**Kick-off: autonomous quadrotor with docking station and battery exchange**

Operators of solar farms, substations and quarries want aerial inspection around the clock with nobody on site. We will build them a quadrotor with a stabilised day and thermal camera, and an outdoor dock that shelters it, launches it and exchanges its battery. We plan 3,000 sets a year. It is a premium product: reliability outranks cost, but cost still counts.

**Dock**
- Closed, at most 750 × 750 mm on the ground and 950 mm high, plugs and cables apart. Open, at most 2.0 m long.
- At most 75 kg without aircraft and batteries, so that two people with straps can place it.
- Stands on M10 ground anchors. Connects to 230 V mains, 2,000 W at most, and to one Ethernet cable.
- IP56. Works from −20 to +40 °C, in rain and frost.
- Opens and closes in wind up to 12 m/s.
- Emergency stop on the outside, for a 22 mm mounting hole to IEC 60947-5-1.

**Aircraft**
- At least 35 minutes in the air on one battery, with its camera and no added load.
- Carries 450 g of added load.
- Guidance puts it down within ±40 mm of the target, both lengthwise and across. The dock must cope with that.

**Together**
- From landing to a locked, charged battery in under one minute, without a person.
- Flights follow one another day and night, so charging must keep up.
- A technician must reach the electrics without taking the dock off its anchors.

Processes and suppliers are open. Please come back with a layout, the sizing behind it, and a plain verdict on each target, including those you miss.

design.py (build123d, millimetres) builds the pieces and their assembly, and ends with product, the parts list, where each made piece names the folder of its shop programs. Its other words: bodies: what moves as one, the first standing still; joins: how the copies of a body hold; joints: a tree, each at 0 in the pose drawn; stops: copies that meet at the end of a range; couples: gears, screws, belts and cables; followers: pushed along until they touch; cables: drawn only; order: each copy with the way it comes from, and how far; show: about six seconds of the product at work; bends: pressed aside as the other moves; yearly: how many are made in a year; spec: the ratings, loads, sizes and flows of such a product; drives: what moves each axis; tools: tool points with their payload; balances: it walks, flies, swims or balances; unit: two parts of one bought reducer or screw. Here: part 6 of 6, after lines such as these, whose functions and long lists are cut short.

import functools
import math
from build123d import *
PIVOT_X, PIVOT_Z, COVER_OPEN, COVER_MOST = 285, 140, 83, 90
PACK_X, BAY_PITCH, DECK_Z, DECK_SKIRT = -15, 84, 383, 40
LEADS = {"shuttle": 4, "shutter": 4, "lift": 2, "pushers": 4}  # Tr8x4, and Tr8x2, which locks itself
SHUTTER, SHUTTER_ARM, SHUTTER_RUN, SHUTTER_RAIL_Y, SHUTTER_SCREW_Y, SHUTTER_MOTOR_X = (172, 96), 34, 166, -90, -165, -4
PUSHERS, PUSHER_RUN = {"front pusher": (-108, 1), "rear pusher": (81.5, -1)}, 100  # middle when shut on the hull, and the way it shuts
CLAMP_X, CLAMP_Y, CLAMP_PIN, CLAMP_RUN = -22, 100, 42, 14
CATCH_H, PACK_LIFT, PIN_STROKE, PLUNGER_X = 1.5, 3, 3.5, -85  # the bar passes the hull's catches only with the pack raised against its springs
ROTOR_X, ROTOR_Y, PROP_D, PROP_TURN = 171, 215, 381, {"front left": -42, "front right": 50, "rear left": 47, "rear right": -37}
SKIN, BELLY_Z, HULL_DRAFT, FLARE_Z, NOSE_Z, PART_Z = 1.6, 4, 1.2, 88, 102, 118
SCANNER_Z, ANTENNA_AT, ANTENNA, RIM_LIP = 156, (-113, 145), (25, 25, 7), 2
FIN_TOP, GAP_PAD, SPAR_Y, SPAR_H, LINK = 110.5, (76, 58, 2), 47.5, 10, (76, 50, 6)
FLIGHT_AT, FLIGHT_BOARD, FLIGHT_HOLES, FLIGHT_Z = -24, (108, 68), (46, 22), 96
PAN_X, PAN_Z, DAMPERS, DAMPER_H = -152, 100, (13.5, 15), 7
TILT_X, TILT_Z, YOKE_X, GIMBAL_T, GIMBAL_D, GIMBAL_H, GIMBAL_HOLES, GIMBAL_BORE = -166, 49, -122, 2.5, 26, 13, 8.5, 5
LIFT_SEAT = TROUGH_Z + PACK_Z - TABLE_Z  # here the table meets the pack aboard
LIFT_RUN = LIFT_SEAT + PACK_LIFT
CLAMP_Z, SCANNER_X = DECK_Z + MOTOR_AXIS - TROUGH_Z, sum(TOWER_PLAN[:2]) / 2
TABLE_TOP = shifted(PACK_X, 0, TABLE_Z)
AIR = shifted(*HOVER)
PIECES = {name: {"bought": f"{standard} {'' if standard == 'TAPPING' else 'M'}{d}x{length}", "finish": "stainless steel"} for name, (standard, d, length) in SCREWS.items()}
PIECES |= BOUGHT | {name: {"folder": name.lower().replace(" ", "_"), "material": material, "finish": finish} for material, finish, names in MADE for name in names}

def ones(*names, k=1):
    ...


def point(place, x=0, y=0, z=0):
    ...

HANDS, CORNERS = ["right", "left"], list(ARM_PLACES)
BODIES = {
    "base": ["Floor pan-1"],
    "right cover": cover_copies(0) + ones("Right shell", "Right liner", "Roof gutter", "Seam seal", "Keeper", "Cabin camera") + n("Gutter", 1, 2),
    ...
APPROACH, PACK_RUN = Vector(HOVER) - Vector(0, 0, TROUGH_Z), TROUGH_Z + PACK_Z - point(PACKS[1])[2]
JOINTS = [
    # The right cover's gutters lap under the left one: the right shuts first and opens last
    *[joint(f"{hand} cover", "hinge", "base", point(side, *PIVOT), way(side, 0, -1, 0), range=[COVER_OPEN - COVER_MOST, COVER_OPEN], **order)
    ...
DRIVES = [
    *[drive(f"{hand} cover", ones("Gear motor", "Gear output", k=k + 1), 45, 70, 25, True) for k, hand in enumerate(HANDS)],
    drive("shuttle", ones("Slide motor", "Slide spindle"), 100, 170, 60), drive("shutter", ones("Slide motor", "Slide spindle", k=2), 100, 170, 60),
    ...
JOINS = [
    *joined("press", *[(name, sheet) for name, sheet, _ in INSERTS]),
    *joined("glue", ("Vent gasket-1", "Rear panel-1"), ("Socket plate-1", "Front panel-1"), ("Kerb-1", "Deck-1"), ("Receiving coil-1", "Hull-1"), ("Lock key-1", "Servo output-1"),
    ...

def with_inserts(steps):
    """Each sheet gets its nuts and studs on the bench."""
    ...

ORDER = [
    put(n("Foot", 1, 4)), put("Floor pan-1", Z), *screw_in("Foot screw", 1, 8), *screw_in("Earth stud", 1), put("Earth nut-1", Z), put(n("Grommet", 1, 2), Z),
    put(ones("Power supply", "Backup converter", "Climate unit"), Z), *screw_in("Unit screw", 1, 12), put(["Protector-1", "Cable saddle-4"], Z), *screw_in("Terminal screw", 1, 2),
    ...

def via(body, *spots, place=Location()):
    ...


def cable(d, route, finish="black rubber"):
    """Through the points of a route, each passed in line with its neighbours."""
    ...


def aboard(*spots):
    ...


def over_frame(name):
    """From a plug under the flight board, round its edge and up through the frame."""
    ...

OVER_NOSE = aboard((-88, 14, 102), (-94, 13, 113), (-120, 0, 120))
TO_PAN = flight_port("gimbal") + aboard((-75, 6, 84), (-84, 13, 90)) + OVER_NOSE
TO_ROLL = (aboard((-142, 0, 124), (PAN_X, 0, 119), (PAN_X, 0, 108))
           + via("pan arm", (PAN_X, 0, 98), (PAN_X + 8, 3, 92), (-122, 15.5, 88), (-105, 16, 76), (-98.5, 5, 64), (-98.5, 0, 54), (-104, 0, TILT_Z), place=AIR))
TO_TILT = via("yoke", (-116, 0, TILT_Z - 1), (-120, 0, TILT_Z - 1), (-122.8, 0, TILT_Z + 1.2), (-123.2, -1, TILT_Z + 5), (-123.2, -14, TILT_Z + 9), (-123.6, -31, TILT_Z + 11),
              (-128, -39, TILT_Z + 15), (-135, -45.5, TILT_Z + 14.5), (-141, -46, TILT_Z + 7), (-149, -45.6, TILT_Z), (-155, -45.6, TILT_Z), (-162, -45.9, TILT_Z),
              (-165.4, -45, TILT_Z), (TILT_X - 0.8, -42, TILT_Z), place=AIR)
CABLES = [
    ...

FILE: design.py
    cable(1.5, over_frame("scanner") + aboard((10, -26, 126), (46, -12, 130), (SCANNER_X, -6, SCANNER_Z - SKIN - 16))),
    cable(1.2, TO_PAN + aboard((-130, 0, 118), (PAN_X + 22, 0, 111), (PAN_X + GIMBAL_D / 2, 0, 110))),
    cable(1.2, TO_PAN + TO_ROLL + via("pan arm", (-110, 2.6, TILT_Z), place=AIR)),
    cable(1.2, TO_PAN + TO_ROLL + TO_TILT + via("yoke", (TILT_X, -38, TILT_Z + 2.6), place=AIR)),
    cable(1.2, TO_PAN + TO_ROLL + TO_TILT + via("camera", (TILT_X, -32, TILT_Z), (TILT_X, -21, TILT_Z), place=AIR)),
    cable(1.2, aboard((FLIGHT_AT - LINK[0] / 2, 12, 101), (-78, 13, 99.5)) + OVER_NOSE + TO_ROLL + TO_TILT + via("camera", (TILT_X, -32, TILT_Z), (TILT_X + 1, -21, TILT_Z), place=AIR)),
]

SPINS = dict(zip(CORNERS, (-1, 1, 1, -1)))
STOWED, FOLD = dict(zip(CORNERS, (23, -23, 157, 203))), 55  # where each folded pair of blades points


def rotors(turns, stowed=False):
    return {f"{corner} rotor": 360 * turns * SPINS[corner] + stowed * ((STOWED[corner] - 90 - PROP_TURN[corner] + 180) % 360 - 180) for corner in CORNERS}


CLAMPED = {"front clamp": CLAMP_RUN, "rear clamp": CLAMP_RUN}
SHOW = [
    {"move": rotors(3) | {"pan": 35, "tilt": -50, "roll": 12, "wind": 360}, "seconds": 0.8, "steady": True},
    {"move": rotors(7, True) | {"pan": 0, "tilt": 0, "roll": 0, "wind": 900, "flight": -APPROACH.length}, "seconds": 1.3},
    {"move": {"front pusher": PUSHER_RUN}, "seconds": 0.4},
    {"move": CLAMPED | {"shutter": SHUTTER_RUN}, "seconds": 0.3},
    {"move": {"lift": LIFT_SEAT}, "seconds": 0.3},
    {"move": {"lift": LIFT_RUN, "pack": -PACK_LIFT}, "seconds": 0.1},
    {"move": {"key": 90, "pack lock": 90}, "seconds": 0.2},
    {"move": {"lift": LIFT_SEAT - PACK_RUN, "pack": PACK_RUN}, "seconds": 0.4},
    {"move": {"lift": LIFT_RUN, "pack": -PACK_LIFT}, "seconds": 0.4},
    {"move": {"key": 0, "pack lock": 0}, "seconds": 0.2},
    {"move": {"lift": LIFT_SEAT, "pack": 0}, "seconds": 0.1},
    {"move": {"lift": 0}, "seconds": 0.3},
    {"move": {"shutter": 0, "shuttle": BAY_PITCH} | {f"{corner} blade {j}": a for corner in CORNERS for j, a in ((1, FOLD), (2, -FOLD))}, "seconds": 0.5},
    {"move": {"right cover": COVER_OPEN}, "seconds": 0.8},
    {"move": {"left cover": COVER_OPEN}, "light": True, "seconds": 0.8},
]

product = {
    "name": "Drone station with battery exchange and quadrotor",
    "yearly": 3000,
    "pieces": PIECES,
    "bodies": BODIES,
    "joins": JOINS,
    "joints": JOINTS,
    "couples": [{"follows": f"{name} spindle", "drive": name, "ratio": sign * 360 / LEADS[name], "between": pair, "unit": True}
                for name, sign, pair in (("shuttle", 1, ones("Slide spindle", "Slide nut")), ("shutter", -1, ones("Slide spindle", "Slide nut", k=2)), ("lift", -1, ones("Lift spindle", "Lift nut")))]
    + [{"follows": "pusher spindle", "drive": "front pusher", "ratio": 360 / LEADS["pushers"], "between": ["Pusher spindle-1", "Pusher nut-1"], "unit": True},
       {"follows": "rear pusher", "drive": "pusher spindle", "ratio": LEADS["pushers"] / 360, "between": ["Pusher nut-2", "Pusher spindle-1"], "unit": True}],
    "followers": [{"joint": "detent", "between": ["Detent ball-1", "Pack case-1"], "toward": 1}, {"joint": "contacts", "between": ["Contact pin-1", "Cell stack-1"], "toward": -1},
                  {"joint": "plunger", "between": ["Plunger pin-1", "Pack lid-1"], "toward": -1}],
    "stops": [{"joint": "pack lock", "at": at, "between": ["Pack lock-1", "Pack case-1"]} for at in (0, 90)],
    "bends": [["Seam seal-1", "Left shell-1"]],
    "drives": DRIVES,
    "tools": [{"on": "Hull-1", "at": point(AIR, 0, 0, PART_Z), "payload_kg": 0.45}, {"on": "Lift column-1", "at": point(TABLE_TOP), "payload_kg": 0.925}],
    "balances": True,  # the aircraft; the station stands on its feet
    "cables": CABLES,
    "order": with_inserts(ORDER),
    "show": SHOW,
    "spec": {"grams": 66000 + 2600 + 2 * 925, "size": [1750, None, None], "volts": 230, "watts": 2000, "ip": 56,
             "hot": {"Seam heater-1": 45, "Seam heater-2": 45, "Climate unit-1": 55}},
}
